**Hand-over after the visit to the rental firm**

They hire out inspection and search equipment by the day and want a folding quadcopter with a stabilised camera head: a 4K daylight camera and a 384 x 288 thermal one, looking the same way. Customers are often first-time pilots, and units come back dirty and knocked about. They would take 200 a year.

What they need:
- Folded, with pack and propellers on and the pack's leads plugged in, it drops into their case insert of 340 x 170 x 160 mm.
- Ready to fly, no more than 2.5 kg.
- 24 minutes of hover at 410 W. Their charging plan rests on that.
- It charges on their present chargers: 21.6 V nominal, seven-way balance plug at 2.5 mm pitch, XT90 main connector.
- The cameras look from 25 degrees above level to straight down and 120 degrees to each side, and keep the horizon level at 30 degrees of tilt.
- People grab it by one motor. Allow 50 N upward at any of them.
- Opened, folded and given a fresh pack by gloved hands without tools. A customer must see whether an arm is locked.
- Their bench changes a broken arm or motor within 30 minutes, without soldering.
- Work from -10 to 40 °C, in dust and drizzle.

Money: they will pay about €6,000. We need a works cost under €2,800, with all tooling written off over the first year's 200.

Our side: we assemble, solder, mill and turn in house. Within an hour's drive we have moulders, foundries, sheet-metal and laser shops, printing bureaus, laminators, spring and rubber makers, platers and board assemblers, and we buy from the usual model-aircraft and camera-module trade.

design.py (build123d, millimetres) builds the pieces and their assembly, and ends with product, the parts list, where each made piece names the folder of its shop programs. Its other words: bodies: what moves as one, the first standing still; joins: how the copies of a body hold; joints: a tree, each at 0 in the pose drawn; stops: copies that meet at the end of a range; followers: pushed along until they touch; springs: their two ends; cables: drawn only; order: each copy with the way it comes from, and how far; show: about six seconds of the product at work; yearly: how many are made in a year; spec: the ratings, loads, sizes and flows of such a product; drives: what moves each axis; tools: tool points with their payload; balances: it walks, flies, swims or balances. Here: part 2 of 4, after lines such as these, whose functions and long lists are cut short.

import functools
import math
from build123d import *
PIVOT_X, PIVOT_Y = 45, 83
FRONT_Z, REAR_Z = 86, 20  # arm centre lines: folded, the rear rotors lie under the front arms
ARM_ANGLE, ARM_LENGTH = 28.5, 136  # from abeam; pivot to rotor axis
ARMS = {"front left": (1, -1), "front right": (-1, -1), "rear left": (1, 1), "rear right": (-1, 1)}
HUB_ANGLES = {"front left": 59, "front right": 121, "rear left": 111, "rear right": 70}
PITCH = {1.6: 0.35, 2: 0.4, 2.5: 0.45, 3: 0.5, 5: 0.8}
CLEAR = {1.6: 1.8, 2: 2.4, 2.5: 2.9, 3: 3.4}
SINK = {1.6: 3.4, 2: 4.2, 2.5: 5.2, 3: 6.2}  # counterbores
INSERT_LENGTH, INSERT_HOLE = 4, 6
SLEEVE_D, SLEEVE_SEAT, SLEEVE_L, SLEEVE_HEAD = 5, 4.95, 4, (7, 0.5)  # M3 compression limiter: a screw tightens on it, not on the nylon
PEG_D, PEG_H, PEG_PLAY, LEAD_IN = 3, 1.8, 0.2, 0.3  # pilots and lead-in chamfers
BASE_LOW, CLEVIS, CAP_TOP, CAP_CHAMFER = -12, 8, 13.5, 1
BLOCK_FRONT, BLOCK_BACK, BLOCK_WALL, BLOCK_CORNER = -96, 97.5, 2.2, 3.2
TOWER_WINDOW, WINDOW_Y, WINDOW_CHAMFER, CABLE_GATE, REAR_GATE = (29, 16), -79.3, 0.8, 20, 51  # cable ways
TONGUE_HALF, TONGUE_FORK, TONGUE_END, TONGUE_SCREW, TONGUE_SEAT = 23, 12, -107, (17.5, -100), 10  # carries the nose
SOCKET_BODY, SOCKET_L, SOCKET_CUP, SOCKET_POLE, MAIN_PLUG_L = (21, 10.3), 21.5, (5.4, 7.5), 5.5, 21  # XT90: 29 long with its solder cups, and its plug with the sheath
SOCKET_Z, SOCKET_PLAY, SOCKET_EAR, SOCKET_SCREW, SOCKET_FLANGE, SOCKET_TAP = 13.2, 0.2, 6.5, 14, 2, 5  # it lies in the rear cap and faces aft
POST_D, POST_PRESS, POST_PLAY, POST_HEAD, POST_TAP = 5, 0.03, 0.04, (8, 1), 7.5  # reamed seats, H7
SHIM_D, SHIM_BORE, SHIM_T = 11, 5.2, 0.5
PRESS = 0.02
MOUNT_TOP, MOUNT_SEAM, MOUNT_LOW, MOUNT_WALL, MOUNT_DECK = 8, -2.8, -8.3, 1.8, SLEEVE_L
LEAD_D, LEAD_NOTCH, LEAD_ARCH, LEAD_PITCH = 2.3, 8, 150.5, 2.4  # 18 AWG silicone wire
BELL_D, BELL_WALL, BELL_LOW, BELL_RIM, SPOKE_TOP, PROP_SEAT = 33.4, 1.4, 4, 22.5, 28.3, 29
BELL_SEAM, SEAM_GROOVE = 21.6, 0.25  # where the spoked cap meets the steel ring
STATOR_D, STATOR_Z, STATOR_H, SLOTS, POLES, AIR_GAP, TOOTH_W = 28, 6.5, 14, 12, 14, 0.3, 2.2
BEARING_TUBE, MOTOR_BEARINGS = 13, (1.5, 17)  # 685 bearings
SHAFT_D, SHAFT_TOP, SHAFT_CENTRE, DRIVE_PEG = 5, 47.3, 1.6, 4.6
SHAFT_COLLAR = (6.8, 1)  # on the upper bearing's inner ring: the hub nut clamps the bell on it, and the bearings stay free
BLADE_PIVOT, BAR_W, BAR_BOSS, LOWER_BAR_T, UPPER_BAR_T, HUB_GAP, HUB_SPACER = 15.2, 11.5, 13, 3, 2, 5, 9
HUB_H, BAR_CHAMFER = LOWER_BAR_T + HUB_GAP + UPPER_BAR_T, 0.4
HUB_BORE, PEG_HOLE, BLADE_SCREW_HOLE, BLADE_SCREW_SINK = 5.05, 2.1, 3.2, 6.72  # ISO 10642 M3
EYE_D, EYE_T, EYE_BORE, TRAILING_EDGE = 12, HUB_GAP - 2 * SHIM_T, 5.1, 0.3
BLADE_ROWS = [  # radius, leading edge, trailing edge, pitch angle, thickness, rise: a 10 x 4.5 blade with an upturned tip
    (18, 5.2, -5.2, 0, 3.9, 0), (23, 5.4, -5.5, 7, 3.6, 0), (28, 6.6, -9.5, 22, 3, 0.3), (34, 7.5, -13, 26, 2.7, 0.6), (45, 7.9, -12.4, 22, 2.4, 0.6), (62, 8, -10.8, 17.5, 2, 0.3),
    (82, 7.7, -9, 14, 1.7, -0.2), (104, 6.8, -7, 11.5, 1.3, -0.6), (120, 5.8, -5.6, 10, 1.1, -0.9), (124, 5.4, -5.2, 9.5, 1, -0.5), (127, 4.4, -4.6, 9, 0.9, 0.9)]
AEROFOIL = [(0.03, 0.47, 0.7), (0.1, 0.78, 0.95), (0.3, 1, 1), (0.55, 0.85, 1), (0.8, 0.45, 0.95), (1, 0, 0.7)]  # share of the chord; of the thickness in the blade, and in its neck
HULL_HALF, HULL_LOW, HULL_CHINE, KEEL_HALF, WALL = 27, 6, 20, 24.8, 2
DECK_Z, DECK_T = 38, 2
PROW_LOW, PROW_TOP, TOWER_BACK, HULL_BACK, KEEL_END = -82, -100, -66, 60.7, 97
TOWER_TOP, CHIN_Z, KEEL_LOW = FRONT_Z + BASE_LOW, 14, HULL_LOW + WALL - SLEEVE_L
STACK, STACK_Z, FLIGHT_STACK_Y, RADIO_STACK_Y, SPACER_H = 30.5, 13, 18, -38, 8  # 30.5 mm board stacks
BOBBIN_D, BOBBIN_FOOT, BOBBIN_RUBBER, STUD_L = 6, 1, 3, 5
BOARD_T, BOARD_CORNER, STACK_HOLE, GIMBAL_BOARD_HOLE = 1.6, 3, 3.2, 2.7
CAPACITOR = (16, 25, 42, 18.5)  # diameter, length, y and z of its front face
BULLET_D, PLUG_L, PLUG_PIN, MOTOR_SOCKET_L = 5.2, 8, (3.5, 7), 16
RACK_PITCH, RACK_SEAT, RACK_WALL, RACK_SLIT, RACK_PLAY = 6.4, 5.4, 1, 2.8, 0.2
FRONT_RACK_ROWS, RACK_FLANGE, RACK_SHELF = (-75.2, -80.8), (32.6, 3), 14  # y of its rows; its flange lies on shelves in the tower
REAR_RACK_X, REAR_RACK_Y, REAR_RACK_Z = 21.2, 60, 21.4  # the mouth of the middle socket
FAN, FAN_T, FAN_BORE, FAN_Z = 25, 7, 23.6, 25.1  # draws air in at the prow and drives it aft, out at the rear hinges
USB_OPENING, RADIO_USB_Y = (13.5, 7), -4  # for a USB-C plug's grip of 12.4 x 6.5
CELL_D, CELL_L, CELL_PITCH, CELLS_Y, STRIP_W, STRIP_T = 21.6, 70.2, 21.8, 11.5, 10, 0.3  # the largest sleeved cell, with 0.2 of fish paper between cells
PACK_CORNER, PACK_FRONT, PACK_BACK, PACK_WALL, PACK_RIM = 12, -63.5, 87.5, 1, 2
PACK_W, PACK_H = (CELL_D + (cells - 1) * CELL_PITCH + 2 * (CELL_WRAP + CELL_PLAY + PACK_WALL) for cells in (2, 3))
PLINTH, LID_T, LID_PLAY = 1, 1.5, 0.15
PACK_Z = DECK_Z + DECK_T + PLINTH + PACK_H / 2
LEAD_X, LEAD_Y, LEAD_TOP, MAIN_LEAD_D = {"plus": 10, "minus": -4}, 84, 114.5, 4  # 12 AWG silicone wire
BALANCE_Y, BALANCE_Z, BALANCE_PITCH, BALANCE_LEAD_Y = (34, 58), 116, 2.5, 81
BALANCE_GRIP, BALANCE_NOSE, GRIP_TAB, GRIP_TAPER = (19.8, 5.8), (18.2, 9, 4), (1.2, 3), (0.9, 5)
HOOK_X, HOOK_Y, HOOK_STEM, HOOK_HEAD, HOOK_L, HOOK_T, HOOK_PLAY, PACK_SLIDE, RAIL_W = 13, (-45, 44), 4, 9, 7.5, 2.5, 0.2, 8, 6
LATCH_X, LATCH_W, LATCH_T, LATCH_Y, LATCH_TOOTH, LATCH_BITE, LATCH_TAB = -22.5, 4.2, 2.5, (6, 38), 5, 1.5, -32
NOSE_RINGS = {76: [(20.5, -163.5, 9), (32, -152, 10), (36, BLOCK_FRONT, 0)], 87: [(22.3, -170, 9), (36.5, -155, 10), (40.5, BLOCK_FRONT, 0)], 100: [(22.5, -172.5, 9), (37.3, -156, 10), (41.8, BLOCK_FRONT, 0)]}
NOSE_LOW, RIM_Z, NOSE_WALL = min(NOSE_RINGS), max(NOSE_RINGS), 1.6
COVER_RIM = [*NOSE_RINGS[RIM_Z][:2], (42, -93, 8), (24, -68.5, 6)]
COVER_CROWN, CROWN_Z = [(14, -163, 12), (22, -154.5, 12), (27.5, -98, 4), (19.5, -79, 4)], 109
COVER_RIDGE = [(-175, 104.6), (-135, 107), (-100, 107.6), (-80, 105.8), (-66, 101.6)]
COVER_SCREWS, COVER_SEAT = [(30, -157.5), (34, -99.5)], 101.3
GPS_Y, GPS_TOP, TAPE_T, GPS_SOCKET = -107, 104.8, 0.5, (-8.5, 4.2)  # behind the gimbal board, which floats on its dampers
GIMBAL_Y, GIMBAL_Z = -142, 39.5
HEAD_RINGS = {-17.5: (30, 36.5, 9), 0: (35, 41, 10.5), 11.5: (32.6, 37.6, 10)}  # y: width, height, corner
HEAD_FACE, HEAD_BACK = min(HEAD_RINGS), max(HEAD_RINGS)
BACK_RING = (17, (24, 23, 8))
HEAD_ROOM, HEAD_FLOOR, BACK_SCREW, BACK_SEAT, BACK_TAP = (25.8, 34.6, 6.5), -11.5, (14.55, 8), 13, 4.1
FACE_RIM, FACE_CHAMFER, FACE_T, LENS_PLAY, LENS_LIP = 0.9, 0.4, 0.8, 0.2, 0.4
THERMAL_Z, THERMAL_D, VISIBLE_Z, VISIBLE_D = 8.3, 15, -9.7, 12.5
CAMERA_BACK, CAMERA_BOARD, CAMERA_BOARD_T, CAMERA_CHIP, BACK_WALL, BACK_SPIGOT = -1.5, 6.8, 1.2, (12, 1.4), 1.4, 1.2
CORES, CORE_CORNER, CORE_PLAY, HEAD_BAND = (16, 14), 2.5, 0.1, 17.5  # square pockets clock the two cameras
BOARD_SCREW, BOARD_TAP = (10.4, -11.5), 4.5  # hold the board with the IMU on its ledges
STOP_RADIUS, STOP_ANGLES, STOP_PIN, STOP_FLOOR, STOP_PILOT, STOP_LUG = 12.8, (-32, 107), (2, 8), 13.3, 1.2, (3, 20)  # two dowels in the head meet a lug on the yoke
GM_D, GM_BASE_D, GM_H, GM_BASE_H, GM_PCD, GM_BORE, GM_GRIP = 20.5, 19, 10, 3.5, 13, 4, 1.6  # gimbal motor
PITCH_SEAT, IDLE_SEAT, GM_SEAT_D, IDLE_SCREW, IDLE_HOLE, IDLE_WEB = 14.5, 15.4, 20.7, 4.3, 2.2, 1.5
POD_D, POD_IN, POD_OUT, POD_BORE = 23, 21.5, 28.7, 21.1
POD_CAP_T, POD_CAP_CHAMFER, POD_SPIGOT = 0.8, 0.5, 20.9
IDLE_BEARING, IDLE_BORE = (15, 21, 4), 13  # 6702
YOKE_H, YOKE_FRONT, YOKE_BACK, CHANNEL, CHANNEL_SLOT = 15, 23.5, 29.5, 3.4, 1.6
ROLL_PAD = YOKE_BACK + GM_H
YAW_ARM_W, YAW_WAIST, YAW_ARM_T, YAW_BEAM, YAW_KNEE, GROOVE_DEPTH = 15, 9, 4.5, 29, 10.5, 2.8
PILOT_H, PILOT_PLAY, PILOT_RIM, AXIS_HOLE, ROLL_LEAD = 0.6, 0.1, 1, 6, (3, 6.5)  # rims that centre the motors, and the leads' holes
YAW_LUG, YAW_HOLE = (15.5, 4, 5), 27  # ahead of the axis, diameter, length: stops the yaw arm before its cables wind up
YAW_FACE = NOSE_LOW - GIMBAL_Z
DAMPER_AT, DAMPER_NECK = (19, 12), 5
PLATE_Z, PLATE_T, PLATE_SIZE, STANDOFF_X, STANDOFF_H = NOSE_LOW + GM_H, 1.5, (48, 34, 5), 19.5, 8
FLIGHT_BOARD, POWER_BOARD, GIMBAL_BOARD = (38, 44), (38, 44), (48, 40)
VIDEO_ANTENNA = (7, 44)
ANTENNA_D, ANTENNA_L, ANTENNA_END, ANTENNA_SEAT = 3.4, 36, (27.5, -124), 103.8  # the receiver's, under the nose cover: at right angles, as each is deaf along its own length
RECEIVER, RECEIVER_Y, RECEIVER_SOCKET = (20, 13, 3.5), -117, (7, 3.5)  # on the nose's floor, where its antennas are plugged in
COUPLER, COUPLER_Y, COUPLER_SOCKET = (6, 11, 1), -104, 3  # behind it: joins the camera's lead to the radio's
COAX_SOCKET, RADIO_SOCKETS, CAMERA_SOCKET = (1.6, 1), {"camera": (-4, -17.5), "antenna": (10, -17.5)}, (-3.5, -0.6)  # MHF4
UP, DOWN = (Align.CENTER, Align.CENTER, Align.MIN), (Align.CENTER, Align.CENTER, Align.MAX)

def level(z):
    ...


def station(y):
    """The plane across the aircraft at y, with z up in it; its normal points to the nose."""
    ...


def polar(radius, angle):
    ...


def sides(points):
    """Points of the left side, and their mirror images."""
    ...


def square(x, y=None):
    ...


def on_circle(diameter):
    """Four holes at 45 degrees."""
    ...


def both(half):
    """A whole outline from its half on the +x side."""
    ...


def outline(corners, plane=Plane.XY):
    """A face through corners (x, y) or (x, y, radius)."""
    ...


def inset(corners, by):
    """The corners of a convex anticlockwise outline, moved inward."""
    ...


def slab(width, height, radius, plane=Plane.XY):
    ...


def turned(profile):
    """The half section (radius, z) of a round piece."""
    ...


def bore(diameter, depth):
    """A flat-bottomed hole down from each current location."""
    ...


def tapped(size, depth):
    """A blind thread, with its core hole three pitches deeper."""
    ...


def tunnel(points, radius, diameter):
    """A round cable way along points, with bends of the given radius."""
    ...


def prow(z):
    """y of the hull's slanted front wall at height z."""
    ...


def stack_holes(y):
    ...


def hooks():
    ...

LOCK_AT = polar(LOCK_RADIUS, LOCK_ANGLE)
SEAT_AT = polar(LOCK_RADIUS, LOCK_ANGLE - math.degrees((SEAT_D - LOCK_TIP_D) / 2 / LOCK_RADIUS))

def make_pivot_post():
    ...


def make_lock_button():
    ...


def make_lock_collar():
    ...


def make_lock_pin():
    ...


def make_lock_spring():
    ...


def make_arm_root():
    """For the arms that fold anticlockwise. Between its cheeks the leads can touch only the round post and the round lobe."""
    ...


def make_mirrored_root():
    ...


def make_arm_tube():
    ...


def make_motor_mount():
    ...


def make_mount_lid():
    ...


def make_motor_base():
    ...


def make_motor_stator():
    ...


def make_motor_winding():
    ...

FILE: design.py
def make_motor_magnets():
    outer = BELL_D / 2 - BELL_WALL
    with BuildPart() as magnets:
        with BuildSketch(level(STATOR_Z)):
            Circle(outer)
            Circle(STATOR_D / 2 + AIR_GAP, mode=Mode.SUBTRACT)
            with PolarLocations(STATOR_D / 2, POLES):
                Rectangle(2 * (outer - STATOR_D / 2 - 0.3), 1.2, mode=Mode.SUBTRACT)
        extrude(amount=STATOR_H)
    return magnets.part


def make_motor_bell():
    r, hub, seat, eye = BELL_D / 2, 6.5, MOTOR_BEARINGS[1] + 5 + SHAFT_COLLAR[1], SHAFT_D / 2
    spoke = [(hub - 1, 25), (13, 25), (r - 1.4, BELL_RIM + 0.5), (r + 0.4, BELL_RIM + 0.5), (r + 0.4, BELL_RIM + 2.6), (13.5, SPOKE_TOP - 0.6), (hub - 1, SPOKE_TOP)]
    with BuildPart() as bell:
        revolve(turned([(r - BELL_WALL, BELL_LOW), (r, BELL_LOW), (r, BELL_RIM - 0.4), (r + 0.4, BELL_RIM), (r + 0.4, BELL_RIM + 0.8), (r - 1.6, BELL_RIM + 1.2), (r - 1.6, BELL_RIM - 1), (r - BELL_WALL, BELL_RIM - 1)]))
        revolve(turned([(r, BELL_SEAM - SEAM_GROOVE), (r, BELL_SEAM + SEAM_GROOVE), (r - SEAM_GROOVE, BELL_SEAM)]), mode=Mode.SUBTRACT)
        revolve(turned([(eye, seat), (SHAFT_COLLAR[0] / 2, seat), (hub, seat + 1), (hub, PROP_SEAT), (eye, PROP_SEAT)]))
        for angle in [72 * k + a for k in range(5) for a in (-15, 15)]:
            extrude(outline(spoke, Plane.XZ.rotated((0, 0, angle))), amount=0.7, both=True)
        with Locations((DRIVE_PEG, 0, PROP_SEAT), (-DRIVE_PEG, 0, PROP_SEAT)):
            Cylinder(0.95, 1.5, align=UP)  # pegs that drive the hub
    return bell.part


def make_motor_shaft():
    r, low = SHAFT_D / 2, MOTOR_BEARINGS[0]
    with BuildPart() as shaft:
        revolve(turned([(0, 0.1), (r, 0.1), (r, low - 0.75), (2, low - 0.75), (2, low), (r, low), (r, SHAFT_TOP - 0.5), (r - 0.5, SHAFT_TOP),
                        (SHAFT_CENTRE / 2, SHAFT_TOP), (SHAFT_CENTRE / 2, SHAFT_TOP - SHAFT_CENTRE), (0, SHAFT_TOP - SHAFT_CENTRE)]))
        with Locations((0, 0, MOTOR_BEARINGS[1] + 5)):
            Cylinder(SHAFT_COLLAR[0] / 2, SHAFT_COLLAR[1], align=UP)
    return shaft.part


# ================================================================ propeller
BLADE_PIVOTS = [(BLADE_PIVOT, 0), (-BLADE_PIVOT, 0)]


def hub_bar(plane):
    with BuildSketch() as bar:
        SlotCenterToCenter(2 * BLADE_PIVOT, BAR_W)
        Circle(BAR_BOSS / 2)
        fillet(bar.vertices().filter_by(lambda v: 1 < abs(v.X) < BAR_BOSS / 2 and abs(abs(v.Y) - BAR_W / 2) < 0.01), 4)
    return plane * bar.sketch.face()


def make_lower_bar():
    with BuildPart() as bar:
        extrude(hub_bar(Plane.XY), amount=LOWER_BAR_T)
        Hole(HUB_BORE / 2)
        with Locations(*BLADE_PIVOTS):
            Hole(1.5)
        with Locations((DRIVE_PEG, 0), (-DRIVE_PEG, 0)):
            Hole(PEG_HOLE / 2)
    return bar.part


def make_upper_bar():
    with BuildPart() as bar:
        extrude(hub_bar(level(LOWER_BAR_T + HUB_GAP)), amount=UPPER_BAR_T)
        chamfer(bar.faces().sort_by(Axis.Z)[-1].edges(), BAR_CHAMFER)
        with Locations((0, 0, LOWER_BAR_T)):
            Cylinder(HUB_SPACER / 2, HUB_GAP, align=UP)
            with Locations(*BLADE_PIVOTS):
                Cylinder(POST_D / 2, HUB_GAP, align=UP)  # the blades turn on these
        Hole(HUB_BORE / 2)
        with Locations(*[(x, y, HUB_H) for x, y in BLADE_PIVOTS]):
            CounterSinkHole(BLADE_SCREW_HOLE / 2, BLADE_SCREW_SINK / 2, counter_sink_angle=90)
    return bar.part


def blade_rows(count=34):
    """Rows at even steps, on curves through the given ones that never overshoot them."""
    rows, out = BLADE_ROWS, []
    rates = [[(v - u) / (b[0] - a[0]) for u, v in zip(a, b)] for a, b in zip(rows, rows[1:])]
    slopes = [rates[0], *([2 * p * q / (p + q) if p * q > 0 else 0 for p, q in zip(a, b)] for a, b in zip(rates, rates[1:])), rates[-1]]
    for i in range(count):
        x = rows[0][0] + (rows[-1][0] - rows[0][0]) * i / (count - 1)
        k = max(j for j in range(len(rows) - 1) if rows[j][0] <= x + 1e-9)
        h = rows[k + 1][0] - rows[k][0]
        t = (x - rows[k][0]) / h
        out.append([(1 + 2 * t) * (1 - t) ** 2 * a + t * (1 - t) ** 2 * h * p + t * t * (3 - 2 * t) * b + t * t * (t - 1) * h * q for a, b, p, q in zip(rows[k], rows[k + 1], slopes[k], slopes[k + 1])])
    return out


def blade_section(row):
    """An aerofoil with a round nose and a thin trailing edge, which fills out toward the eye; x from the blade's pivot."""
    radius, lead, trail, pitch, thick, rise = row
    camber = 0.03 * (lead - trail) * min(pitch / 10, 1)
    neck = max(0, (BLADE_ROWS[2][0] - radius) / (BLADE_ROWS[2][0] - BLADE_ROWS[0][0]))

    def at(share, height):
        y = lead + (trail - lead) * share
        return Vector(radius - BLADE_PIVOT, y, rise + (y - 1) * math.tan(math.radians(pitch)) + camber * (4 * share * (1 - share) - 0.5) + height / 2)

    heights = [(share, TRAILING_EDGE * share + (thick - TRAILING_EDGE * share) * (thin + (full - thin) * neck)) for share, thin, full in AEROFOIL]
    points = [*[at(share, h) for share, h in reversed(heights)], at(0, 0), *[at(share, -h) for share, h in heights]]
    steps = [math.sqrt(share) for share, _ in heights]
    return Face(Wire([Edge.make_spline(points, parameters=[*[-s for s in reversed(steps)], 0, *steps]), Edge.make_line(points[-1], points[0])]))


@functools.cache
def make_blade_ccw():
    with BuildPart() as blade:
        loft([blade_section(row) for row in blade_rows()])
        Cylinder(EYE_D / 2, EYE_T)
        Cylinder(EYE_BORE / 2, EYE_T, mode=Mode.SUBTRACT)
    return blade.part


def make_blade_cw():
    with BuildPart() as blade:
        add(mirror(make_blade_ccw(), Plane.XZ, mode=Mode.PRIVATE))
    return blade.part


# ================================================================ nose
def nose_body(wall):
    with BuildPart() as body:
        heights = {NOSE_LOW: NOSE_LOW + wall}
        loft([outline(inset(both(ring), wall), level(heights.get(z, z))) for z, ring in NOSE_RINGS.items()], ruled=True)
    return body.part


def dampers():
    return [(x, GIMBAL_Y + y) for x, y in square(*DAMPER_AT)]


def make_nose_shell():
    under_cap = FRONT_Z + CLEVIS
    with BuildPart() as bosses:
        with Locations(*[(x, y, RIM_Z) for x, y in sides(COVER_SCREWS)]):
            Cylinder(3.3, 8, align=DOWN)
        with Locations(*[(x, (TONGUE_END + BLOCK_FRONT) / 2, under_cap) for x, _ in sides([TONGUE_SCREW])]):
            Box(7.5, BLOCK_FRONT - TONGUE_END, under_cap - NOSE_LOW - 0.5, align=DOWN)
        add(nose_body(0.3), mode=Mode.INTERSECT)
    with BuildPart() as shell:
        add(nose_body(0))
        add(nose_body(NOSE_WALL), mode=Mode.SUBTRACT)
        add(bosses.part)
        with Locations((0, GIMBAL_Y - YAW_LUG[0], NOSE_LOW)):
            Cylinder(YAW_LUG[1] / 2, YAW_LUG[2], align=DOWN)
        # notches for the cap's tongue and the cables, the hole for the yaw motor and the dampers' seats
        with Locations((0, BLOCK_FRONT, under_cap)):
            Box(2 * (TONGUE_HALF + BLOCK_CORNER + 0.3), 8, 10, align=UP, mode=Mode.SUBTRACT)
        with Locations((0, BLOCK_FRONT + 0.5, under_cap - PEG_PLAY)):
            Box(CABLE_GATE - 2 * PEG_PLAY, 3, 2 * (CLEVIS - PEG_PLAY), align=DOWN)  # a lip that lines the block's gate and centres the nose in it
        with Locations((0, BLOCK_FRONT, under_cap)):
            Box(CABLE_GATE - 3.4, 8, 2 * CLEVIS - 2, align=DOWN, mode=Mode.SUBTRACT)
        with Locations((0, GIMBAL_Y, NOSE_LOW + NOSE_WALL)):
            bore(YAW_HOLE, NOSE_WALL)
        with Locations(*[(x, y, NOSE_LOW + NOSE_WALL) for x, y in dampers()]):
            bore(DAMPER_NECK, NOSE_WALL)
        with Locations(*[(x, y, RIM_Z) for x, y in sides(COVER_SCREWS)]):
            bore(3, INSERT_HOLE)
        with Locations(*[(x, y, under_cap) for x, y in sides([TONGUE_SCREW])]):
            bore(3.5, INSERT_HOLE)
    return shell.part


def cover_body(wall):
    with BuildPart() as body:
        loft([outline(inset(both(COVER_RIM), 2.1 * wall), level(RIM_Z)), outline(inset(both(COVER_CROWN), 1.7 * wall), level(CROWN_Z))], ruled=True)
        with BuildSketch(Plane.YZ):
            with BuildLine():
                ridge = Spline(*[(y, z - wall) for y, z in COVER_RIDGE])
                Polyline(ridge @ 1, (COVER_RIDGE[-1][0], RIM_Z - 2), (COVER_RIDGE[0][0], RIM_Z - 2), ridge @ 0)
            make_face()
        extrude(amount=50, both=True, mode=Mode.INTERSECT)
    return body.part


def make_nose_cover():
    screws = sides(COVER_SCREWS)
    with BuildPart() as inside:  # screw bosses, and pads for the satellite module and the receiver's antennas
        with Locations(*[(x, y, RIM_Z) for x, y in screws]):
            Cylinder(3.4, 8, align=UP)
        with Locations((0, GPS_Y, GPS_TOP + TAPE_T)):
            Box(24, 24, 3, align=UP)
        with Locations((0, ANTENNA_END[1] - 10, ANTENNA_SEAT)):
            Box(40, 16, 3, align=UP)
    with BuildPart() as room:
        add(cover_body(NOSE_WALL))
        add(inside.part, mode=Mode.SUBTRACT)
    with BuildPart() as lip:  # locates the cover in the shell
        extrude(outline(inset(both(COVER_RIM), NOSE_WALL + 0.5), level(RIM_Z)), amount=-1.2)
        extrude(outline(inset(both(COVER_RIM), 2.1 * NOSE_WALL), level(RIM_Z)), amount=-1.2, mode=Mode.SUBTRACT)
        split(bisect_by=station(COVER_SCREWS[1][1] - 6), keep=Keep.TOP)
        with Locations(*[(x, y, RIM_Z) for x, y in screws]):
            bore(8, 2)
    with BuildPart() as cover:
        add(cover_body(0))
        add(room.part, mode=Mode.SUBTRACT)
        add(lip.part)
        with Locations(*[(x, y, CROWN_Z) for x, y in screws]):
            bore(CLEAR[2], CROWN_Z - RIM_Z)
            bore(SINK[2] + 0.2, CROWN_Z - COVER_SEAT)
    return cover.part


# ================================================================ gimbal
STANDOFFS, STANDOFF_HOLE = [(STANDOFF_X, 0), (-STANDOFF_X, 0)], 4.2
PLATE_LEAD_HOLE, PLATE_BUSH = (0, -9.5), 5


def make_gimbal_plate():
    with BuildPart() as plate:
        extrude(slab(*PLATE_SIZE), amount=PLATE_T)
        with Locations((0, 0), PLATE_LEAD_HOLE):
            Hole(PLATE_BUSH / 2)
        with Locations(*square(*DAMPER_AT)):
            Hole(DAMPER_NECK / 2)
        with Locations(*on_circle(GM_PCD)):
            Hole(CLEAR[2] / 2)
        with Locations(*STANDOFFS):
            Hole(STANDOFF_HOLE / 2)
    return plate.part


def make_damper():
    neck, low, top = DAMPER_NECK / 2, NOSE_WALL, PLATE_Z - NOSE_LOW
    with BuildPart() as damper:
        revolve(turned([(1.2, -1.5), (3, -1.5), (3.7, 0), (neck, 0), (neck, low), (4, low), (5, (low + top) / 2, 6), (4, top), (neck, top), (neck, top + PLATE_T), (3.7, top + PLATE_T),
                        (3, top + PLATE_T + 1.5), (1.2, top + PLATE_T + 1.5), (1.2, top - 1), (3.6, (low + top) / 2, 2), (1.2, low + 1)]))
    return damper.part


def make_cable_bush(hole, inside, flange, length):
    """A rubber bush that is pushed into a hole up to its flange, at z = 0."""
    r = hole / 2 + 0.1
    with BuildPart() as bush:
        revolve(turned([(inside / 2, -length), (r, -length), (r, 0), (flange / 2, 0), (flange / 2, 0.6), (inside / 2, 0.6)]))
    return bush.part


def gimbal_motor_threads(z0, z1):
    return [{"male": False, "d": 2, "pitch": PITCH[2], "from": [x, y, z0], "to": [x, y, z1]} for x, y in on_circle(GM_PCD)]


def make_gimbal_stator():
    r = GM_BASE_D / 2
    with BuildPart() as stator:
        revolve(turned([(3.05, 0), (r - 0.3, 0), (r, 0.3), (r, GM_BASE_H), (4.5, GM_BASE_H), (4.5, GM_BASE_H + 0.4), (8.3, GM_BASE_H + 0.4), (8.3, GM_H - 3.3), (3.05, GM_H - 3.3)]))
        with Locations(*[Location((x, y, 0), (180, 0, 0)) for x, y in on_circle(GM_PCD)]):
            bore(2, 3.2)
    return stator.part


def make_gimbal_rotor():
    r = GM_D / 2
    with BuildPart() as rotor:
        revolve(turned([(GM_BORE / 2, 0.5), (3, 0.5), (3, GM_H - 3.25), (4, GM_H - 3.25), (4, GM_H - 3.1), (8.55, GM_H - 3.1), (8.55, GM_BASE_H + 0.2), (r, GM_BASE_H + 0.2), (r, GM_H - 0.3), (r - 0.3, GM_H), (GM_BORE / 2, GM_H)]))
        with Locations(*[(x, y, GM_H) for x, y in on_circle(GM_PCD)]):
            bore(2, 3.1)
    return rotor.part


def motor_pad(thickness):
    """At a location on a motor's face, pointing into the motor: its four screws' holes and counterbores."""
    with Locations(*on_circle(GM_PCD)):
        bore(CLEAR[2], thickness)
    with Locations(*[(x, y, -GM_GRIP) for x, y in on_circle(GM_PCD)]):
        bore(SINK[2], thickness - GM_GRIP)


YAW_BACK, YAW_TOP, YAW_PAD, ROLL_RIM = ROLL_PAD + YAW_ARM_T, YAW_BEAM + YAW_ARM_T, (GM_D + PILOT_PLAY) / 2 + PILOT_RIM, (GM_BASE_D + PILOT_PLAY) / 2 + PILOT_RIM
YAW_CORNER = YAW_BACK - (YAW_TOP - YAW_KNEE) * (PROW_LOW - PROW_TOP) / (TOWER_TOP - HULL_LOW)  # its back leans as the prow does
GROOVE_FLOOR = [(-YAW_PAD - 3, YAW_TOP - GROOVE_DEPTH, 0), (YAW_CORNER - 0.77 * GROOVE_DEPTH, YAW_TOP - GROOVE_DEPTH, 5.2), (YAW_BACK - GROOVE_DEPTH, YAW_KNEE - 0.4, 6), (YAW_BACK - GROOVE_DEPTH, -ROLL_RIM - 3, 0)]


def yaw_arm_profile():
    front, rim = ROLL_PAD - PILOT_H, YAW_FACE + PILOT_H
    return outline([(-YAW_PAD, rim), (YAW_PAD, rim), (YAW_PAD, YAW_TOP, 3.2), (YAW_CORNER, YAW_TOP, 8), (YAW_BACK, YAW_KNEE, 9), (YAW_BACK, -ROLL_RIM), (front, -ROLL_RIM), (front, YAW_KNEE + 0.5, 4),
                    (YAW_CORNER - 3.8, YAW_BEAM, 4), (-YAW_PAD, YAW_BEAM)], Plane.YZ)


def yaw_arm_plan():
    with BuildSketch() as plan:
        Circle(YAW_PAD)
        add(outline(both([(YAW_WAIST / 2, 0), (YAW_WAIST / 2, 23, 4), (YAW_ARM_W, 33), (YAW_ARM_W, YAW_BACK + 1)])))
        fillet(plan.vertices().filter_by(lambda v: 0 < v.Y < YAW_PAD and abs(abs(v.X) - YAW_WAIST / 2) < 0.01), 3.2)
    return plan.sketch.face()


def make_yaw_arm():
    with BuildPart() as arm:
        extrude(yaw_arm_profile(), amount=YAW_ARM_W / 2, both=True)
        extrude(yaw_arm_plan(), amount=YAW_BACK, both=True, mode=Mode.INTERSECT)
        with BuildSketch(station(YAW_BACK)):
            with Locations((0, -YAW_ARM_W / 2)):
                Rectangle(2 * YAW_ARM_W, YAW_ARM_W)
            Circle(ROLL_RIM, mode=Mode.SUBTRACT)
        extrude(amount=2 * YAW_ARM_T, mode=Mode.SUBTRACT)
        # the leads are laid in an open groove along its back, and taped over
        extrude(outline([*GROOVE_FLOOR, (2 * YAW_BACK, -ROLL_RIM - 3), (2 * YAW_BACK, 2 * YAW_TOP), (-YAW_PAD - 3, 2 * YAW_TOP)], Plane.YZ), amount=CHANNEL / 2, both=True, mode=Mode.SUBTRACT)
        with Locations((0, 0, YAW_FACE)):
            Cylinder((GM_D + PILOT_PLAY) / 2, PILOT_H, align=UP, mode=Mode.SUBTRACT)
            with Locations(*on_circle(GM_PCD)):
                bore(CLEAR[2], YAW_FACE - YAW_BEAM)
        with Locations(station(ROLL_PAD)):
            Cylinder((GM_BASE_D + PILOT_PLAY) / 2, PILOT_H, align=UP, mode=Mode.SUBTRACT)
            motor_pad(YAW_ARM_T)
            bore(AXIS_HOLE, YAW_ARM_T)
            with Locations((0, ROLL_LEAD[1])):
                bore(ROLL_LEAD[0], YAW_ARM_T)
    return arm.part


YOKE_WAY = [(25.9, 6.5, 0), (25.9, 10.5, 0), (21.7, YOKE_FRONT + 3, 0)]


def make_yoke():
    seat, way = PITCH_SEAT + GM_H, [*YOKE_WAY, *[(-x, y, z) for x, y, z in reversed(YOKE_WAY)]]
    with BuildPart() as yoke:
        extrude(outline(both([(POD_OUT, 0), (POD_OUT, 11, 8), (24, YOKE_BACK, 7)]), level(-YOKE_H / 2)), amount=YOKE_H)
        extrude(outline(both([(22.8, -1), (22.8, 10.3, 3), (19.4, YOKE_FRONT, 2.5)]), level(-YOKE_H / 2)), amount=YOKE_H, mode=Mode.SUBTRACT)
        fillet([e for z in (0, -1) for e in yoke.edges().group_by(Axis.Z)[z] if e.center().Y > 1], 1.2)
        for s in (1, -1):
            with Locations(Plane((s * POD_OUT, 0, 0), x_dir=(0, 1, 0), z_dir=(s, 0, 0))):
                Cylinder(POD_D / 2, POD_OUT - POD_IN, align=DOWN)
                bore(POD_BORE, POD_OUT - (seat + GM_GRIP if s > 0 else POD_IN))
                Cone(POD_BORE / 2, POD_BORE / 2 + 0.2, 2 * LEAD_IN, align=DOWN, mode=Mode.SUBTRACT)
        # the pitch motor's seat, the pad for the roll motor and the pitch stop's lug
        with Locations(Plane((seat, 0, 0), x_dir=(0, 1, 0), z_dir=(1, 0, 0))):
            bore(GM_BASE_D + 0.5, seat - POD_IN)
            with Locations(*on_circle(GM_PCD)):
                Cylinder(CLEAR[2] / 2, GM_GRIP, align=UP, mode=Mode.SUBTRACT)
        with Locations(Plane((0, YOKE_BACK + PILOT_H, 0), x_dir=(1, 0, 0), z_dir=(0, 1, 0))):
            Cylinder(POD_D / 2, YOKE_BACK + PILOT_H - YOKE_FRONT, align=DOWN)
            bore(GM_D + 2 * PILOT_PLAY, PILOT_H)
        with Locations(Plane((0, YOKE_BACK, 0), x_dir=(1, 0, 0), z_dir=(0, 1, 0))):
            motor_pad(YOKE_BACK - YOKE_FRONT)
            bore(AXIS_HOLE, YOKE_BACK - YOKE_FRONT)
        with Locations(Plane((-STOP_LUG[1], STOP_RADIUS, 0), z_dir=(1, 0, 0))):
            Cylinder(STOP_LUG[0] / 2, POD_OUT - STOP_LUG[1] - 4, align=DOWN)
        # the cable way, slit open on the inside so that the leads are pressed in
        add(tunnel(way, 4.5, CHANNEL - 0.2), mode=Mode.SUBTRACT)
        start = STOP_RADIUS + STOP_LUG[0] / 2 + 0.5
        extrude(outline(both([(24.8, start), (*YOKE_WAY[2][:2], 4.5)]), level(-CHANNEL_SLOT / 2)), amount=CHANNEL_SLOT, mode=Mode.SUBTRACT)
    return yoke.part


def make_pod_cap():
    r, spigot = POD_D / 2, POD_SPIGOT / 2
    with BuildPart() as cap:
        revolve(turned([(0, POD_CAP_T), (r - POD_CAP_CHAMFER, POD_CAP_T), (r, POD_CAP_T - POD_CAP_CHAMFER), (r, 0), (spigot, 0), (spigot, -0.5), (0, -0.5)]))
    return cap.part


def make_idle_hub():
    """Its z runs outward along the pitch axis."""
    r, journal, end = GM_D / 2, (IDLE_BEARING[0] + 0.01) / 2, POD_IN + IDLE_BEARING[2]
    with BuildPart() as hub:
        revolve(turned([(GM_BORE / 2, IDLE_SEAT), (r, IDLE_SEAT), (r, POD_IN - 0.7), (8.3, POD_IN - 0.7), (8.3, POD_IN), (journal, POD_IN), (journal, end - 0.3), (journal - 0.3, end),
                        (IDLE_BORE / 2, end), (IDLE_BORE / 2, IDLE_SEAT + IDLE_WEB), (GM_BORE / 2, IDLE_SEAT + IDLE_WEB)]))
        with Locations((0, IDLE_SCREW), (0, -IDLE_SCREW)):
            Hole(IDLE_HOLE / 2)
    return hub.part


BACK_SCREWS = [BACK_SCREW, (-BACK_SCREW[0], -BACK_SCREW[1])]

BOARD_SCREWS = [BOARD_SCREW, (-BOARD_SCREW[0], -BOARD_SCREW[1])]
STOP_LEAD = 2 * math.degrees(math.asin((STOP_PIN[0] + STOP_LUG[0]) / 4 / STOP_RADIUS))
STOP_PINS = [polar(STOP_RADIUS, -angle - math.copysign(STOP_LEAD, angle)) for angle in STOP_ANGLES]  # y, z
LENSES = [(THERMAL_Z, THERMAL_D), (VISIBLE_Z, VISIBLE_D)]


def face_size(gap):
    width, height, corner = HEAD_RINGS[HEAD_FACE]
    return width - 2 * gap, height - 2 * gap, corner - gap


def head_skin():
    with BuildPart() as skin:
        loft([slab(*ring, station(y)) for y, ring in HEAD_RINGS.items()], ruled=True)
    return skin.part


def camera_pockets():
    # below the board's ledges: a pocket for each camera, and a band for the motor's screws
    upper, lower = ((core + CORE_PLAY) / 2 for core in CORES)
    wide, band, r = HEAD_ROOM[0] / 2, HEAD_BAND / 2, CORE_CORNER + CORE_PLAY / 2
    return outline(both([(lower, VISIBLE_Z - lower, r), (lower, -band, 1), (wide, -band, r), (wide, band, r), (upper, band, 1), (upper, THERMAL_Z + upper, r)]), station(CAMERA_BOARD))


def make_head_housing():
    with BuildPart() as head:
        add(head_skin())
        chamfer(head.faces().sort_by(Axis.Y)[0].edges(), FACE_CHAMFER)
        extrude(slab(*face_size(FACE_RIM), station(HEAD_FACE)), amount=-FACE_T, mode=Mode.SUBTRACT)
        extrude(slab(*HEAD_ROOM, station(HEAD_BACK)), amount=HEAD_BACK - CAMERA_BOARD, mode=Mode.SUBTRACT)
        extrude(camera_pockets(), amount=CAMERA_BOARD - HEAD_FLOOR, mode=Mode.SUBTRACT)
        with Locations(*[Plane((x, CAMERA_BOARD, z), z_dir=(0, 1, 0)) for x, z in BOARD_SCREWS]):
            tapped(2, BOARD_TAP)
        with Locations(*[Plane((-STOP_FLOOR, y, z), z_dir=(-1, 0, 0)) for y, z in STOP_PINS]):
            Cylinder(STOP_PIN[0] / 2, STOP_PIN[1], align=UP, mode=Mode.SUBTRACT)
            bore(STOP_PIN[0] - 0.2, STOP_PILOT)
        for z, diameter in LENSES:
            with Locations(station(HEAD_FACE) * Pos(0, z)):
                bore(diameter + LENS_PLAY, HEAD_FLOOR - HEAD_FACE)
        with Locations(*[Plane((x, HEAD_BACK, z), z_dir=(0, 1, 0)) for x, z in BACK_SCREWS]):
            tapped(1.6, BACK_TAP)
        # seats of the pitch motor and the idle hub; a driver reaches the motor's screws through the idle side
        for s, seat in ((1, PITCH_SEAT), (-1, IDLE_SEAT)):
            with Locations(Plane((s * seat, 0, 0), x_dir=(0, s, 0), z_dir=(s, 0, 0))):
                Cylinder(GM_SEAT_D / 2, 5, align=UP, mode=Mode.SUBTRACT)
                with Locations(*on_circle(GM_PCD)):
                    bore(CLEAR[2] if s > 0 else SINK[2], 4)
                if s < 0:
                    bore(GM_BORE, 4)
                    with Locations((0, IDLE_SCREW), (0, -IDLE_SCREW)):
                        bore(2, 4)
    return head.part


def make_head_back():
    y, ring = BACK_RING
    width, height, corner = HEAD_ROOM
    with BuildPart() as back:
        loft([slab(*HEAD_RINGS[HEAD_BACK], station(HEAD_BACK)), slab(*HEAD_RINGS[HEAD_BACK], station(HEAD_BACK + 1)), slab(*ring, station(y))], ruled=True)
        extrude(slab(width - 0.5, height - 0.5, corner, station(HEAD_BACK)), amount=BACK_SPIGOT)
        extrude(slab(width - 3.5, height - 3.5, corner - 1.5, station(HEAD_BACK)), amount=BACK_SPIGOT, mode=Mode.SUBTRACT)
        loft([slab(width - 3.5, height - 3.5, corner - 1.5, station(HEAD_BACK)), slab(17, 19, 6, station(y - BACK_WALL))], mode=Mode.SUBTRACT)
        with Locations(*[Plane((x, BACK_SEAT, z), z_dir=(0, 1, 0)) for x, z in BACK_SCREWS]):
            bore(CLEAR[1.6], BACK_SEAT - HEAD_BACK)
            Cylinder(SINK[1.6] / 2, 6, align=UP, mode=Mode.SUBTRACT)
    return back.part


def make_face_plate():
    with BuildPart() as plate:
        extrude(slab(*face_size(FACE_RIM + 0.15)), amount=FACE_T)
        for z, diameter in LENSES:
            with Locations((0, z)):
                Hole(diameter / 2 + 0.15)
    return plate.part


def make_camera(body, barrel, glass):
    """A camera core with its lens barrel; z runs forward from the floor of the head's room."""
    front, back = HEAD_FLOOR - HEAD_FACE, HEAD_FLOOR - CAMERA_BACK
    with BuildPart() as core:
        extrude(slab(body, body, CORE_CORNER), amount=back)
        revolve(turned([(0, 0), (barrel / 2, 0), (barrel / 2, front), (barrel / 2 - LENS_LIP, front + LENS_LIP), (barrel / 2 - 2 * LENS_LIP, front + LENS_LIP), (glass / 2, front - 0.7), (glass / 2, front - 2), (0, front - 2)]))
        with Locations((0, 0, back)):
            Box(9, 3, CAMERA_BOARD - CAMERA_BACK, align=DOWN)  # board-to-board plug
    return core.part


def make_lens(diameter, crown):
    with BuildPart() as lens:
        with BuildSketch(Plane.XZ):
            with BuildLine():
                arc = TangentArc((0, 1 + crown), (diameter / 2, 1), tangent=(1, 0))
                Polyline(arc @ 1, (diameter / 2, 0), (0, 0), arc @ 0)
            make_face()
        revolve()
    return lens.part


def make_lens_ring():
    with BuildPart() as ring:
        revolve(turned([(2.2, 0), (4.5, 0), (4.5, 1.6), (3.6, 1.6), (2.2, 1)]))
    return ring.part


def coax_sockets(points, z):
    with Locations(*[(x, y, z) for x, y in points]):
        Cylinder(COAX_SOCKET[0] / 2, COAX_SOCKET[1], align=UP)


def make_camera_board():
    with BuildPart() as board:
        extrude(slab(HEAD_ROOM[0] - 0.6, HEAD_ROOM[1] - 0.6, HEAD_ROOM[2] - 0.3), amount=-CAMERA_BOARD_T)
        with Locations(*BOARD_SCREWS):
            Hole(IDLE_HOLE / 2)
        with Locations((0, 0, -CAMERA_BOARD_T)):
            Box(CAMERA_CHIP[0], *CAMERA_CHIP, align=DOWN)
        coax_sockets([CAMERA_SOCKET], 0)
    return board.part


# ================================================================ boards and bought electronics
def make_board(size, holes, hole):
    with BuildPart() as board:
        extrude(slab(*size, BOARD_CORNER), amount=BOARD_T)
        with Locations(*holes):
            Hole(hole / 2)
    return board.part


def make_flight_board():
    return make_board(FLIGHT_BOARD, square(STACK / 2), STACK_HOLE)


def make_power_board():
    return make_board(POWER_BOARD, square(STACK / 2), STACK_HOLE)


def make_gimbal_board():
    return make_board(GIMBAL_BOARD, STANDOFFS, GIMBAL_BOARD_HOLE)


def make_speed_controller():
    with BuildPart() as esc:
        add(make_board((40, 42), square(STACK / 2), STACK_HOLE))
        with Locations((0, 0, BOARD_T), (0, 0, -1)):
            with GridLocations(7.4, 7, 4, 3):
                Box(5, 6, 1, align=UP)  # transistors
        with Locations((0, -18.5, BOARD_T)):
            Box(10, 4.3, 3, align=UP)  # signal socket, JST SH of eight ways
    return esc.part


def make_video_radio():
    with BuildPart() as radio:
        add(make_board((38, 38), square(STACK / 2), STACK_HOLE))
        with Locations((0, 0, BOARD_T)):
            Box(24, 32, 1.8, align=UP)  # shield
            with GridLocations(2.8, 0, 9, 1):
                Box(1, 32, SPACER_H - 1.3, align=UP)  # fins, along the fan's stream
        with Locations((-15.5, RADIO_USB_Y, 0)):
            Box(7.3, 9, 3.2, align=DOWN)  # USB-C socket
        coax_sockets([RADIO_SOCKETS["camera"], *sides([RADIO_SOCKETS["antenna"]])], BOARD_T)
    return radio.part


def make_capacitor():
    diameter, length = CAPACITOR[:2]
    with BuildPart() as can:
        Cylinder(diameter / 2, length, align=DOWN)
        fillet(can.edges().filter_by(GeomType.CIRCLE), 1)
    return can.part


def make_fan():
    with BuildPart() as fan:  # its blades are left out
        extrude(slab(FAN, FAN, 2), amount=FAN_T)
        Hole(FAN_BORE / 2)
        Cylinder(6.5, FAN_T - 0.5, align=UP)
        with PolarLocations(0, 2, 45, 180):
            Box(FAN, 1.5, 1, align=UP)
    return fan.part


def make_motor_socket():
    """The plug comes from +z."""
    with BuildPart() as socket:
        Cylinder(BULLET_D / 2, MOTOR_SOCKET_L, align=DOWN)
        bore(PLUG_PIN[0], PLUG_PIN[1] + 0.5)
    return socket.part


def make_motor_plug():
    r, pin, length = BULLET_D / 2, (PLUG_PIN[0] + PRESS) / 2, PLUG_PIN[1]
    with BuildPart() as plug:
        revolve(turned([(0, -length), (pin - 0.6, -length), (pin, 0.6 - length), (pin, 0), (r, 0), (r, PLUG_L - 1.5), (LEAD_D / 2 + 0.4, PLUG_L), (0, PLUG_L)]))
    return plug.part


def make_stud(height):
    """The foot of a rubber bobbin mount, with its M3 stud."""
    with BuildPart() as stud:
        with BuildSketch():
            RegularPolygon(BOBBIN_D / 2 - 0.25, 6, major_radius=False)
        extrude(amount=height)
        Cylinder(1.5, STUD_L, align=DOWN)
    return stud.part


def make_pillar():
    with BuildPart() as pillar:
        add(make_stud(SPACER_H))
        with Locations((0, 0, SPACER_H)):
            bore(3, STUD_L)
    return pillar.part


def make_bobbin_rubber():
    with BuildPart() as rubber:
        Cylinder(BOBBIN_D / 2, BOBBIN_RUBBER, align=UP)
    return rubber.part


def make_module(width, length, height):
    with BuildPart() as module:
        extrude(slab(width, length, 1), amount=height)
    return module.part


def make_receiver():
    with BuildPart() as receiver:
        add(make_module(*RECEIVER))
        coax_sockets(sides([RECEIVER_SOCKET]), RECEIVER[2])
    return receiver.part


def make_coupler():
    with BuildPart() as coupler:
        add(make_module(*COUPLER))
        coax_sockets([(0, COUPLER_SOCKET), (0, -COUPLER_SOCKET)], COUPLER[2])
    return coupler.part


def make_gps():
    with BuildPart() as gps:
        extrude(slab(16, 16, 2), amount=TAPE_T)  # foam tape
        extrude(slab(18, 18, 2), amount=-4)  # ceramic patch
        extrude(slab(22, 22, 1, level(-4)), amount=-1)
        extrude(slab(12, 12, 1, level(-5)), amount=-1.5)
        with Locations((GPS_SOCKET[0], 0, -5)):
            Box(2.9, 8, GPS_SOCKET[1], align=DOWN)  # JST SH socket
    return gps.part


# ================================================================ battery pack: a bought block of cells in the maker's case
PACK_ROOM = (PACK_W - 2 * PACK_WALL, PACK_H - 2 * PACK_WALL, PACK_CORNER - PACK_WALL)
CELLS_FRONT, PACK_DECK = CELLS_Y - CELL_L - STRIP_T / 2 - STRIP_T, -PACK_H / 2 - PLINTH


def make_pack_case():
    under, rail_end = PACK_DECK - DECK_T - HOOK_PLAY, PACK_BACK - PACK_SLIDE
    root, tip = LATCH_Y
    beam = PACK_DECK + 2 * HOOK_PLAY  # it has 2.3 of room to lift under the case's round edge
    with BuildPart() as case:
        extrude(slab(PACK_W, PACK_H, PACK_CORNER, station(PACK_BACK)), amount=PACK_BACK - PACK_FRONT)
        fillet(case.faces().sort_by(Axis.Y)[0].edges(), PACK_RIM)
        # rails, hooks and the latch with its finger tab
        with Locations(*[(x, (PACK_FRONT + 5 + rail_end) / 2, PACK_DECK) for x in (HOOK_X, -HOOK_X)]):
            Box(RAIL_W, rail_end - PACK_FRONT - 5, PLINTH + 2, align=UP)
        with Locations(*[(x, y, under) for x, y in hooks()]):
            Box(HOOK_STEM, HOOK_L, DECK_T + 1, align=UP)
        for x, y in hooks():
            a, b = y - HOOK_L / 2, y + HOOK_L / 2
            extrude(outline([(a, under - HOOK_T), (b, under - HOOK_T), (b, under), (a + 1.5, under), (a, under - 0.6)], Plane.YZ.offset(x)), amount=HOOK_HEAD / 2, both=True)
        side, tooth = Plane.YZ.offset(LATCH_X), PACK_DECK - LATCH_BITE
        extrude(outline([(root - 6, beam), (tip - LATCH_TOOTH, beam, 1), (tip - LATCH_TOOTH + 1, tooth), (tip, tooth), (tip, beam + LATCH_T), (root - 6, beam + LATCH_T)], side), amount=LATCH_W / 2, both=True)
        extrude(outline([(LATCH_X - LATCH_W / 2, beam), (-HOOK_X, beam), (1 - PACK_W / 2, beam + PACK_CORNER), (LATCH_X - LATCH_W / 2, beam + LATCH_T)], station(root)), amount=6)
        with Locations(((LATCH_TAB + LATCH_X) / 2, tip - 5, beam + LATCH_T)):
            Box(LATCH_X - LATCH_TAB, 10, LATCH_T - 0.5, align=DOWN)
        extrude(slab(*PACK_ROOM, station(PACK_BACK)), amount=PACK_BACK - PACK_FRONT - LID_T, mode=Mode.SUBTRACT)
        # notches for the leads, open toward the lid
        with BuildSketch(level(PACK_H / 2)):
            with Locations(*[(x, LEAD_Y + 3) for x in LEAD_X.values()]):
                SlotCenterToCenter(6, MAIN_LEAD_D + 0.2, rotation=90)
            with Locations((0, BALANCE_LEAD_Y + 4)):
                RectangleRounded(7 * BALANCE_PITCH, 10, 0.8)
        extrude(amount=-2, mode=Mode.SUBTRACT)
    return case.part


def make_pack_lid():
    width, height, corner = PACK_ROOM
    with BuildPart() as lid:  # bonded in by its rim, with the notches sealed in silicone
        extrude(slab(width - 2 * LID_PLAY, height - 2 * LID_PLAY, corner - LID_PLAY, station(PACK_BACK)), amount=PACK_BACK - 2 * CELLS_Y + CELLS_FRONT)
        extrude(slab(width - 3, height - 3, corner - 1.5, station(PACK_BACK - LID_T)), amount=PACK_BACK - CELLS_Y, mode=Mode.SUBTRACT)
        with Locations((0, PACK_BACK - LID_T, height / 2)):
            Box(width - 2 * corner + MAIN_LEAD_D, 10, 4, align=(Align.CENTER, Align.MAX, Align.CENTER), mode=Mode.SUBTRACT)
    return lid.part


def make_pack_end():
    width, height, corner = PACK_ROOM
    with BuildPart() as end:  # foam that carries the protection board and the thermistor
        extrude(slab(width - 0.4, height - 0.4, corner, station(CELLS_FRONT)), amount=CELLS_FRONT - PACK_FRONT - LID_T)
    return end.part


def make_pack_cells():
    """Twelve cells with the nickel strips that join them, two in parallel and six in series."""
    step, end = CELL_L + STRIP_T, CELL_L + STRIP_T / 2
    strips = [*[(STRIP_T / 2, row, 1) for row in (-1, 0, 1)], (-end, -1, 1), (-end, 0.5, 2), (end + STRIP_T, -0.5, 2), (end + STRIP_T, 1, 1)]  # y, row, rows joined
    with BuildPart() as cells:
        with Locations(station(CELLS_Y - step / 2), station(CELLS_Y + step / 2)):
            with GridLocations(CELL_PITCH, CELL_PITCH, 2, 3):
                Cylinder(CELL_D / 2, CELL_L)
        for y, row, rows in strips:
            extrude(slab(CELL_PITCH + STRIP_W, STRIP_W + CELL_PITCH * (rows - 1), 1, station(CELLS_Y + y) * Pos(0, row * CELL_PITCH)), amount=STRIP_T)
    return cells.part


def make_balance_plug():
    """JST XH, seven ways at 2.5 mm, as chargers take it; in its grip."""
    (front, back), (width, height), (nose, length, thick) = BALANCE_Y, BALANCE_GRIP, BALANCE_NOSE
    half, neck, (tab, tab_length), (taper, taper_length) = width / 2, front + length, GRIP_TAB, GRIP_TAPER
    with BuildPart() as plug:
        extrude(outline(both([(half + tab, neck, 0.4), (half + tab, neck + tab_length, 0.4), (half, neck + tab_length + tab), (half, back - taper_length), (half - taper, back, 0.6)])), amount=height / 2, both=True)
        extrude(slab(nose, length + 1, 0.5, Plane.XY * Pos(0, front + (length + 1) / 2)), amount=thick / 2, both=True)
        with Locations(*[(x, neck, thick / 2) for x in (3 * BALANCE_PITCH, -3 * BALANCE_PITCH)]):
            Box(0.8, length - 3, 0.7, align=(Align.CENTER, Align.MAX, Align.MIN))  # key ribs
        with Locations((0, front, 0)):
            with GridLocations(BALANCE_PITCH, 0, 7, 1):
                Box(1.2, 5, 2.4, mode=Mode.SUBTRACT)
                Box(1.2, 2.4, thick, mode=Mode.SUBTRACT)
        with Locations((0, front + 5, thick / 2)):
            with GridLocations(BALANCE_PITCH, 0, 5, 1):
                Box(1, 2.4, 1.2, mode=Mode.SUBTRACT)  # windows for the contacts' barbs
    return plug.part


SOCKET_WALL, SOCKET_MOUTH = 1.1, 11


def make_main_socket():
    """XT90 panel socket; z runs outward from the face that its flange lies on."""
    (width, depth), mouth = SOCKET_BODY, level(SOCKET_FLANGE)
    with BuildPart() as socket:
        extrude(slab(width, depth, 2.2, mouth), amount=-SOCKET_L)
        with BuildSketch():
            SlotCenterToCenter(2 * SOCKET_SCREW, SOCKET_EAR)
        extrude(amount=SOCKET_FLANGE)
        extrude(slab(width - 2 * SOCKET_WALL, depth - 2 * SOCKET_WALL, 2, mouth), amount=-SOCKET_MOUTH, mode=Mode.SUBTRACT)
        with Locations((SOCKET_SCREW, 0), (-SOCKET_SCREW, 0)):
            Hole(CLEAR[2.5] / 2)
        with Locations(*[(x, 0, SOCKET_FLANGE - SOCKET_L) for x in (SOCKET_POLE, -SOCKET_POLE)]):
            Cylinder(SOCKET_CUP[0] / 2, SOCKET_CUP[1], align=DOWN)
    return socket.part


def make_main_plug():
    """XT90 plug, with the sheath over its solder cups."""
    (width, depth), mouth, less = SOCKET_BODY, level(SOCKET_FLANGE), 2 * (SOCKET_WALL - PRESS)
    with BuildPart() as plug:
        extrude(slab(width, depth, 2.2, mouth), amount=MAIN_PLUG_L)
        extrude(slab(width - less, depth - less, 2 + PRESS, mouth), amount=0.5 - SOCKET_MOUTH)
    return plug.part


# ================================================================ standard parts
def make_screw(kind, size, length):
    head, height, key = {"cap": {1.6: (3, 1.6, 1.5), 2: (3.8, 2, 1.5)}, "button": {2.5: (4.7, 1.4, 1.5), 3: (5.7, 1.65, 2)}, "flat": {3: (6.72, 0, 2)}, "tapping": {2.2: (4.2, 1.8, 0)}}[kind][size]
    r, h, tip = size / 2, head / 2, 0.8 * size if kind == "tapping" else 0.12 * size
    shank = [(0, -length), (0.2 if kind == "tapping" else r - tip, -length), (r, tip - length)]
    heads = {"cap": [(r, 0), (h, 0), (h, 0.9 * height), (h - 0.1 * height, height)], "button": [(r, 0), (h, 0), (h, 0.25), (0.78 * h, 0.72 * height), (0.48 * h, height)],
             "flat": [(r, r - h), (h, 0)], "tapping": [(r, 0), (h, 0), (h, 1), (1.4, height)]}
    with BuildPart() as screw:
        revolve(turned([*shank, *heads[kind], (0, height)]))
        with BuildSketch(level(height)):
            if key:
                RegularPolygon(key / 2, 6, major_radius=False)
            else:
                Rectangle(2.2, 0.6)
                Rectangle(0.6, 2.2)
        extrude(amount=-1, mode=Mode.SUBTRACT)
    return screw.part


def make_ring(inside, outside, height, align=UP):
    with BuildPart() as ring:
        Cylinder(outside / 2, height, align=align)
        Hole(inside / 2)
    return ring.part


def make_sleeve():
    head, height = SLEEVE_HEAD
    with BuildPart() as sleeve:
        revolve(turned([(CLEAR[3] / 2, -SLEEVE_L), (SLEEVE_D / 2, -SLEEVE_L), (SLEEVE_D / 2, 0), (head / 2, 0), (head / 2, height), (CLEAR[3] / 2, height)]))
    return sleeve.part


def make_dowel():
    with BuildPart() as dowel:
        Cylinder(STOP_PIN[0] / 2, STOP_PIN[1], align=UP)
        chamfer(dowel.edges().filter_by(GeomType.CIRCLE), 0.2)
    return dowel.part


def make_insert(size):
    return make_ring(size, size + 1, INSERT_LENGTH, DOWN)


def make_standoff():
    with BuildPart() as standoff:
        Cylinder(STANDOFF_HOLE / 2, STANDOFF_H, align=UP)
        Hole(1.25)
    return standoff.part


def make_e_clip():
    with BuildPart() as clip:
        add(make_ring(4, 9, 0.7))
        with Locations((4, 0)):
            Box(8, 3.3, 2, mode=Mode.SUBTRACT)
    return clip.part


def make_prop_nut():
    """DIN 6926 M5 flange locknut."""
    with BuildPart() as nut:
        with BuildSketch():
            RegularPolygon(4, 6, major_radius=False)
        extrude(amount=5.2)
        revolve(turned([(0, 0), (5.9, 0), (5.9, 0.9), (3.9, 1.8), (3.9, 7.1, 1), (0, 7.1)]))
        Hole(SHAFT_D / 2)
    return nut.part


# ================================================================ where the copies stand
FLIP = Rot(180, 0, 0)
BLOCK_Z = {-1: FRONT_Z, 1: REAR_Z}
GIMBAL = Pos(0, GIMBAL_Y, GIMBAL_Z)
PACK = Pos(0, 0, PACK_Z)
MAIN_SOCKET = Location(Plane((0, BLOCK_BACK, REAR_Z + SOCKET_Z), x_dir=(1, 0, 0), z_dir=(0, 1, 0)))
NOSE_FLOOR = NOSE_LOW + NOSE_WALL


def hand(arm):
    """1 where the arm folds anticlockwise seen from above; these arms' rotors turn anticlockwise too, so that their reaction holds the open arm against its stop."""
    side, end = ARMS[arm]
    return -side * end


def arm_place(arm):
    side, end = ARMS[arm]
    heading = ARM_ANGLE * end if side > 0 else 180 - ARM_ANGLE * end
    return Location((side * PIVOT_X, end * PIVOT_Y, BLOCK_Z[end]), (0, 0, heading))


def lock_place(arm, at=LOCK_AT):
    return arm_place(arm) * Pos(at[0], hand(arm) * at[1])


def button_place(arm):
    return lock_place(arm, SEAT_AT)


def plug_places(arm):
    """The mouths of a motor's three sockets: z points to the plug, and x to the open side of the rack."""
    (side, end), (back, front) = ARMS[arm], FRONT_RACK_ROWS
    if end > 0:
        return [Location(Plane((side * REAR_RACK_X, REAR_RACK_Y, REAR_RACK_Z + k * RACK_PITCH), x_dir=(-side, 0, 0), z_dir=(0, 1, 0))) for k in (-1, 0, 1)]
    return [Location((side * steps * RACK_PITCH, y, TOWER_TOP), (0, 0, turn)) for steps, y, turn in ((1, front, -90), (1.5, back, 90), (0.5, back, 90))]


def motor_place(arm):
    return arm_place(arm) * Pos(ARM_LENGTH, 0, MOUNT_TOP)


def rotor_place(arm):
    return Location(motor_place(arm).position, (0, 0, HUB_ANGLES[arm]))


def hub_place(arm):
    return rotor_place(arm) * Pos(0, 0, PROP_SEAT)


def blade_places(arm):
    return [hub_place(arm) * Rot(0, 0, a) * Pos(BLADE_PIVOT, 0, LOWER_BAR_T + SHIM_T + EYE_T / 2) for a in (0, 180)]


def spots(points, z):
    return [Pos(x, y, z) for x, y in points]


def on_arms(place, *offsets):
    return [place(arm) * offset for arm in ARMS for offset in offsets or [Pos()]]


FRONT_ARMS, REAR_ARMS = list(ARMS)[:2], list(ARMS)[2:]
CW_ARMS, CCW_ARMS = ([arm for arm in ARMS if hand(arm) == h] for h in (-1, 1))
FLIGHT_HOLES, RADIO_HOLES = stack_holes(FLIGHT_STACK_Y), stack_holes(RADIO_STACK_Y)
STACK_HOLES, ESC_TOP = FLIGHT_HOLES + RADIO_HOLES, STACK_Z + BOARD_T
GIMBAL_MOTORS = [  # yaw, roll, pitch
    Pos(0, GIMBAL_Y, PLATE_Z) * FLIP,
    GIMBAL * Location(station(ROLL_PAD)),
    GIMBAL * Location(Plane((PITCH_SEAT + GM_H, 0, 0), x_dir=(0, 1, 0), z_dir=(-1, 0, 0)))]
IDLE_SIDE = GIMBAL * Location(Plane((0, 0, 0), x_dir=(0, -1, 0), z_dir=(-1, 0, 0)))
THERMAL, VISIBLE = (GIMBAL * Location(station(HEAD_FLOOR)) * Pos(0, z) for z, _ in LENSES)
LENS_SEAT = Pos(0, 0, HEAD_FLOOR - HEAD_FACE - 2)
PROW_LEAN = math.degrees(math.atan2(PROW_LOW - PROW_TOP, TOWER_TOP - HULL_LOW))
VIDEO_ANTENNAS = [Pos(s * VIDEO_ANTENNA[0], prow(VIDEO_ANTENNA[1]) + WALL, VIDEO_ANTENNA[1]) * Rot(PROW_LEAN - 90, 0, 0) for s in (1, -1)]
RECEIVER_ANTENNAS = [Location(Plane((s * ANTENNA_END[0], ANTENNA_END[1], ANTENNA_SEAT - ANTENNA_D / 2), z_dir=(-s, -1, 0))) for s in (1, -1)]


def gimbal_screws(motor, grips=(GM_GRIP, GM_GRIP)):
    """Four screws into a gimbal motor's base, then four into its rotor."""
    return [motor * face * Pos(x, y) for face in (Pos(0, 0, -grips[0]) * FLIP, Pos(0, 0, GM_H + grips[1])) for x, y in on_circle(GM_PCD)]


if __name__ == "__main__":
    button_3x5, button_3x6, button_3x8, button_25x6 = make_screw("button", 3, 5), make_screw("button", 3, 6), make_screw("button", 3, 8), make_screw("button", 2.5, 6)
    cap_2x4, cap_2x6, cap_2x8, cap_2x10, cap_16x5 = make_screw("cap", 2, 4), make_screw("cap", 2, 6), make_screw("cap", 2, 8), make_screw("cap", 2, 10), make_screw("cap", 1.6, 5)
    flat_3x10, tapping_screw, prop_nut, e_clip = make_screw("flat", 3, 10), make_screw("tapping", 2.2, 9.5), make_prop_nut(), make_e_clip()
    insert_2, insert_25, insert_3, standoff, sleeve, dowel = make_insert(2), make_insert(2.5), make_insert(3), make_standoff(), make_sleeve(), make_dowel()
    shim, wave_washer, inner_ring, outer_ring = make_ring(SHIM_BORE, SHIM_D, SHIM_T), make_ring(5.3, 10, SHIM_T), make_ring(5, 6.9, 5), make_ring(6.94, 11, 5)
    pillar, bobbin_foot, bobbin_rubber, bobbin_nut = make_pillar(), make_stud(BOBBIN_FOOT), make_bobbin_rubber(), make_ring(3, BOBBIN_D, SPACER_H - BOBBIN_FOOT - BOBBIN_RUBBER)
    post, button, collar, pin, spring = make_pivot_post(), make_lock_button(), make_lock_collar(), make_lock_pin(), make_lock_spring()
    root, mirrored_root, tube, mount, mount_lid = make_arm_root(), make_mirrored_root(), make_arm_tube(), make_motor_mount(), make_mount_lid()
    base, stator, winding, magnets, bell, shaft = make_motor_base(), make_motor_stator(), make_motor_winding(), make_motor_magnets(), make_motor_bell(), make_motor_shaft()
    lower_bar, upper_bar, blade_cw, blade_ccw = make_lower_bar(), make_upper_bar(), make_blade_cw(), make_blade_ccw()
    damper, gimbal_stator, gimbal_rotor, pod_cap = make_damper(), make_gimbal_stator(), make_gimbal_rotor(), make_pod_cap()
    flat_antenna, dipole = make_module(10, 28, 0.6), make_ring(1.2, ANTENNA_D, ANTENNA_L)
    plate_bush, motor_socket, motor_plug = make_cable_bush(PLATE_BUSH, 3.4, 7, PLATE_T), make_motor_socket(), make_motor_plug()
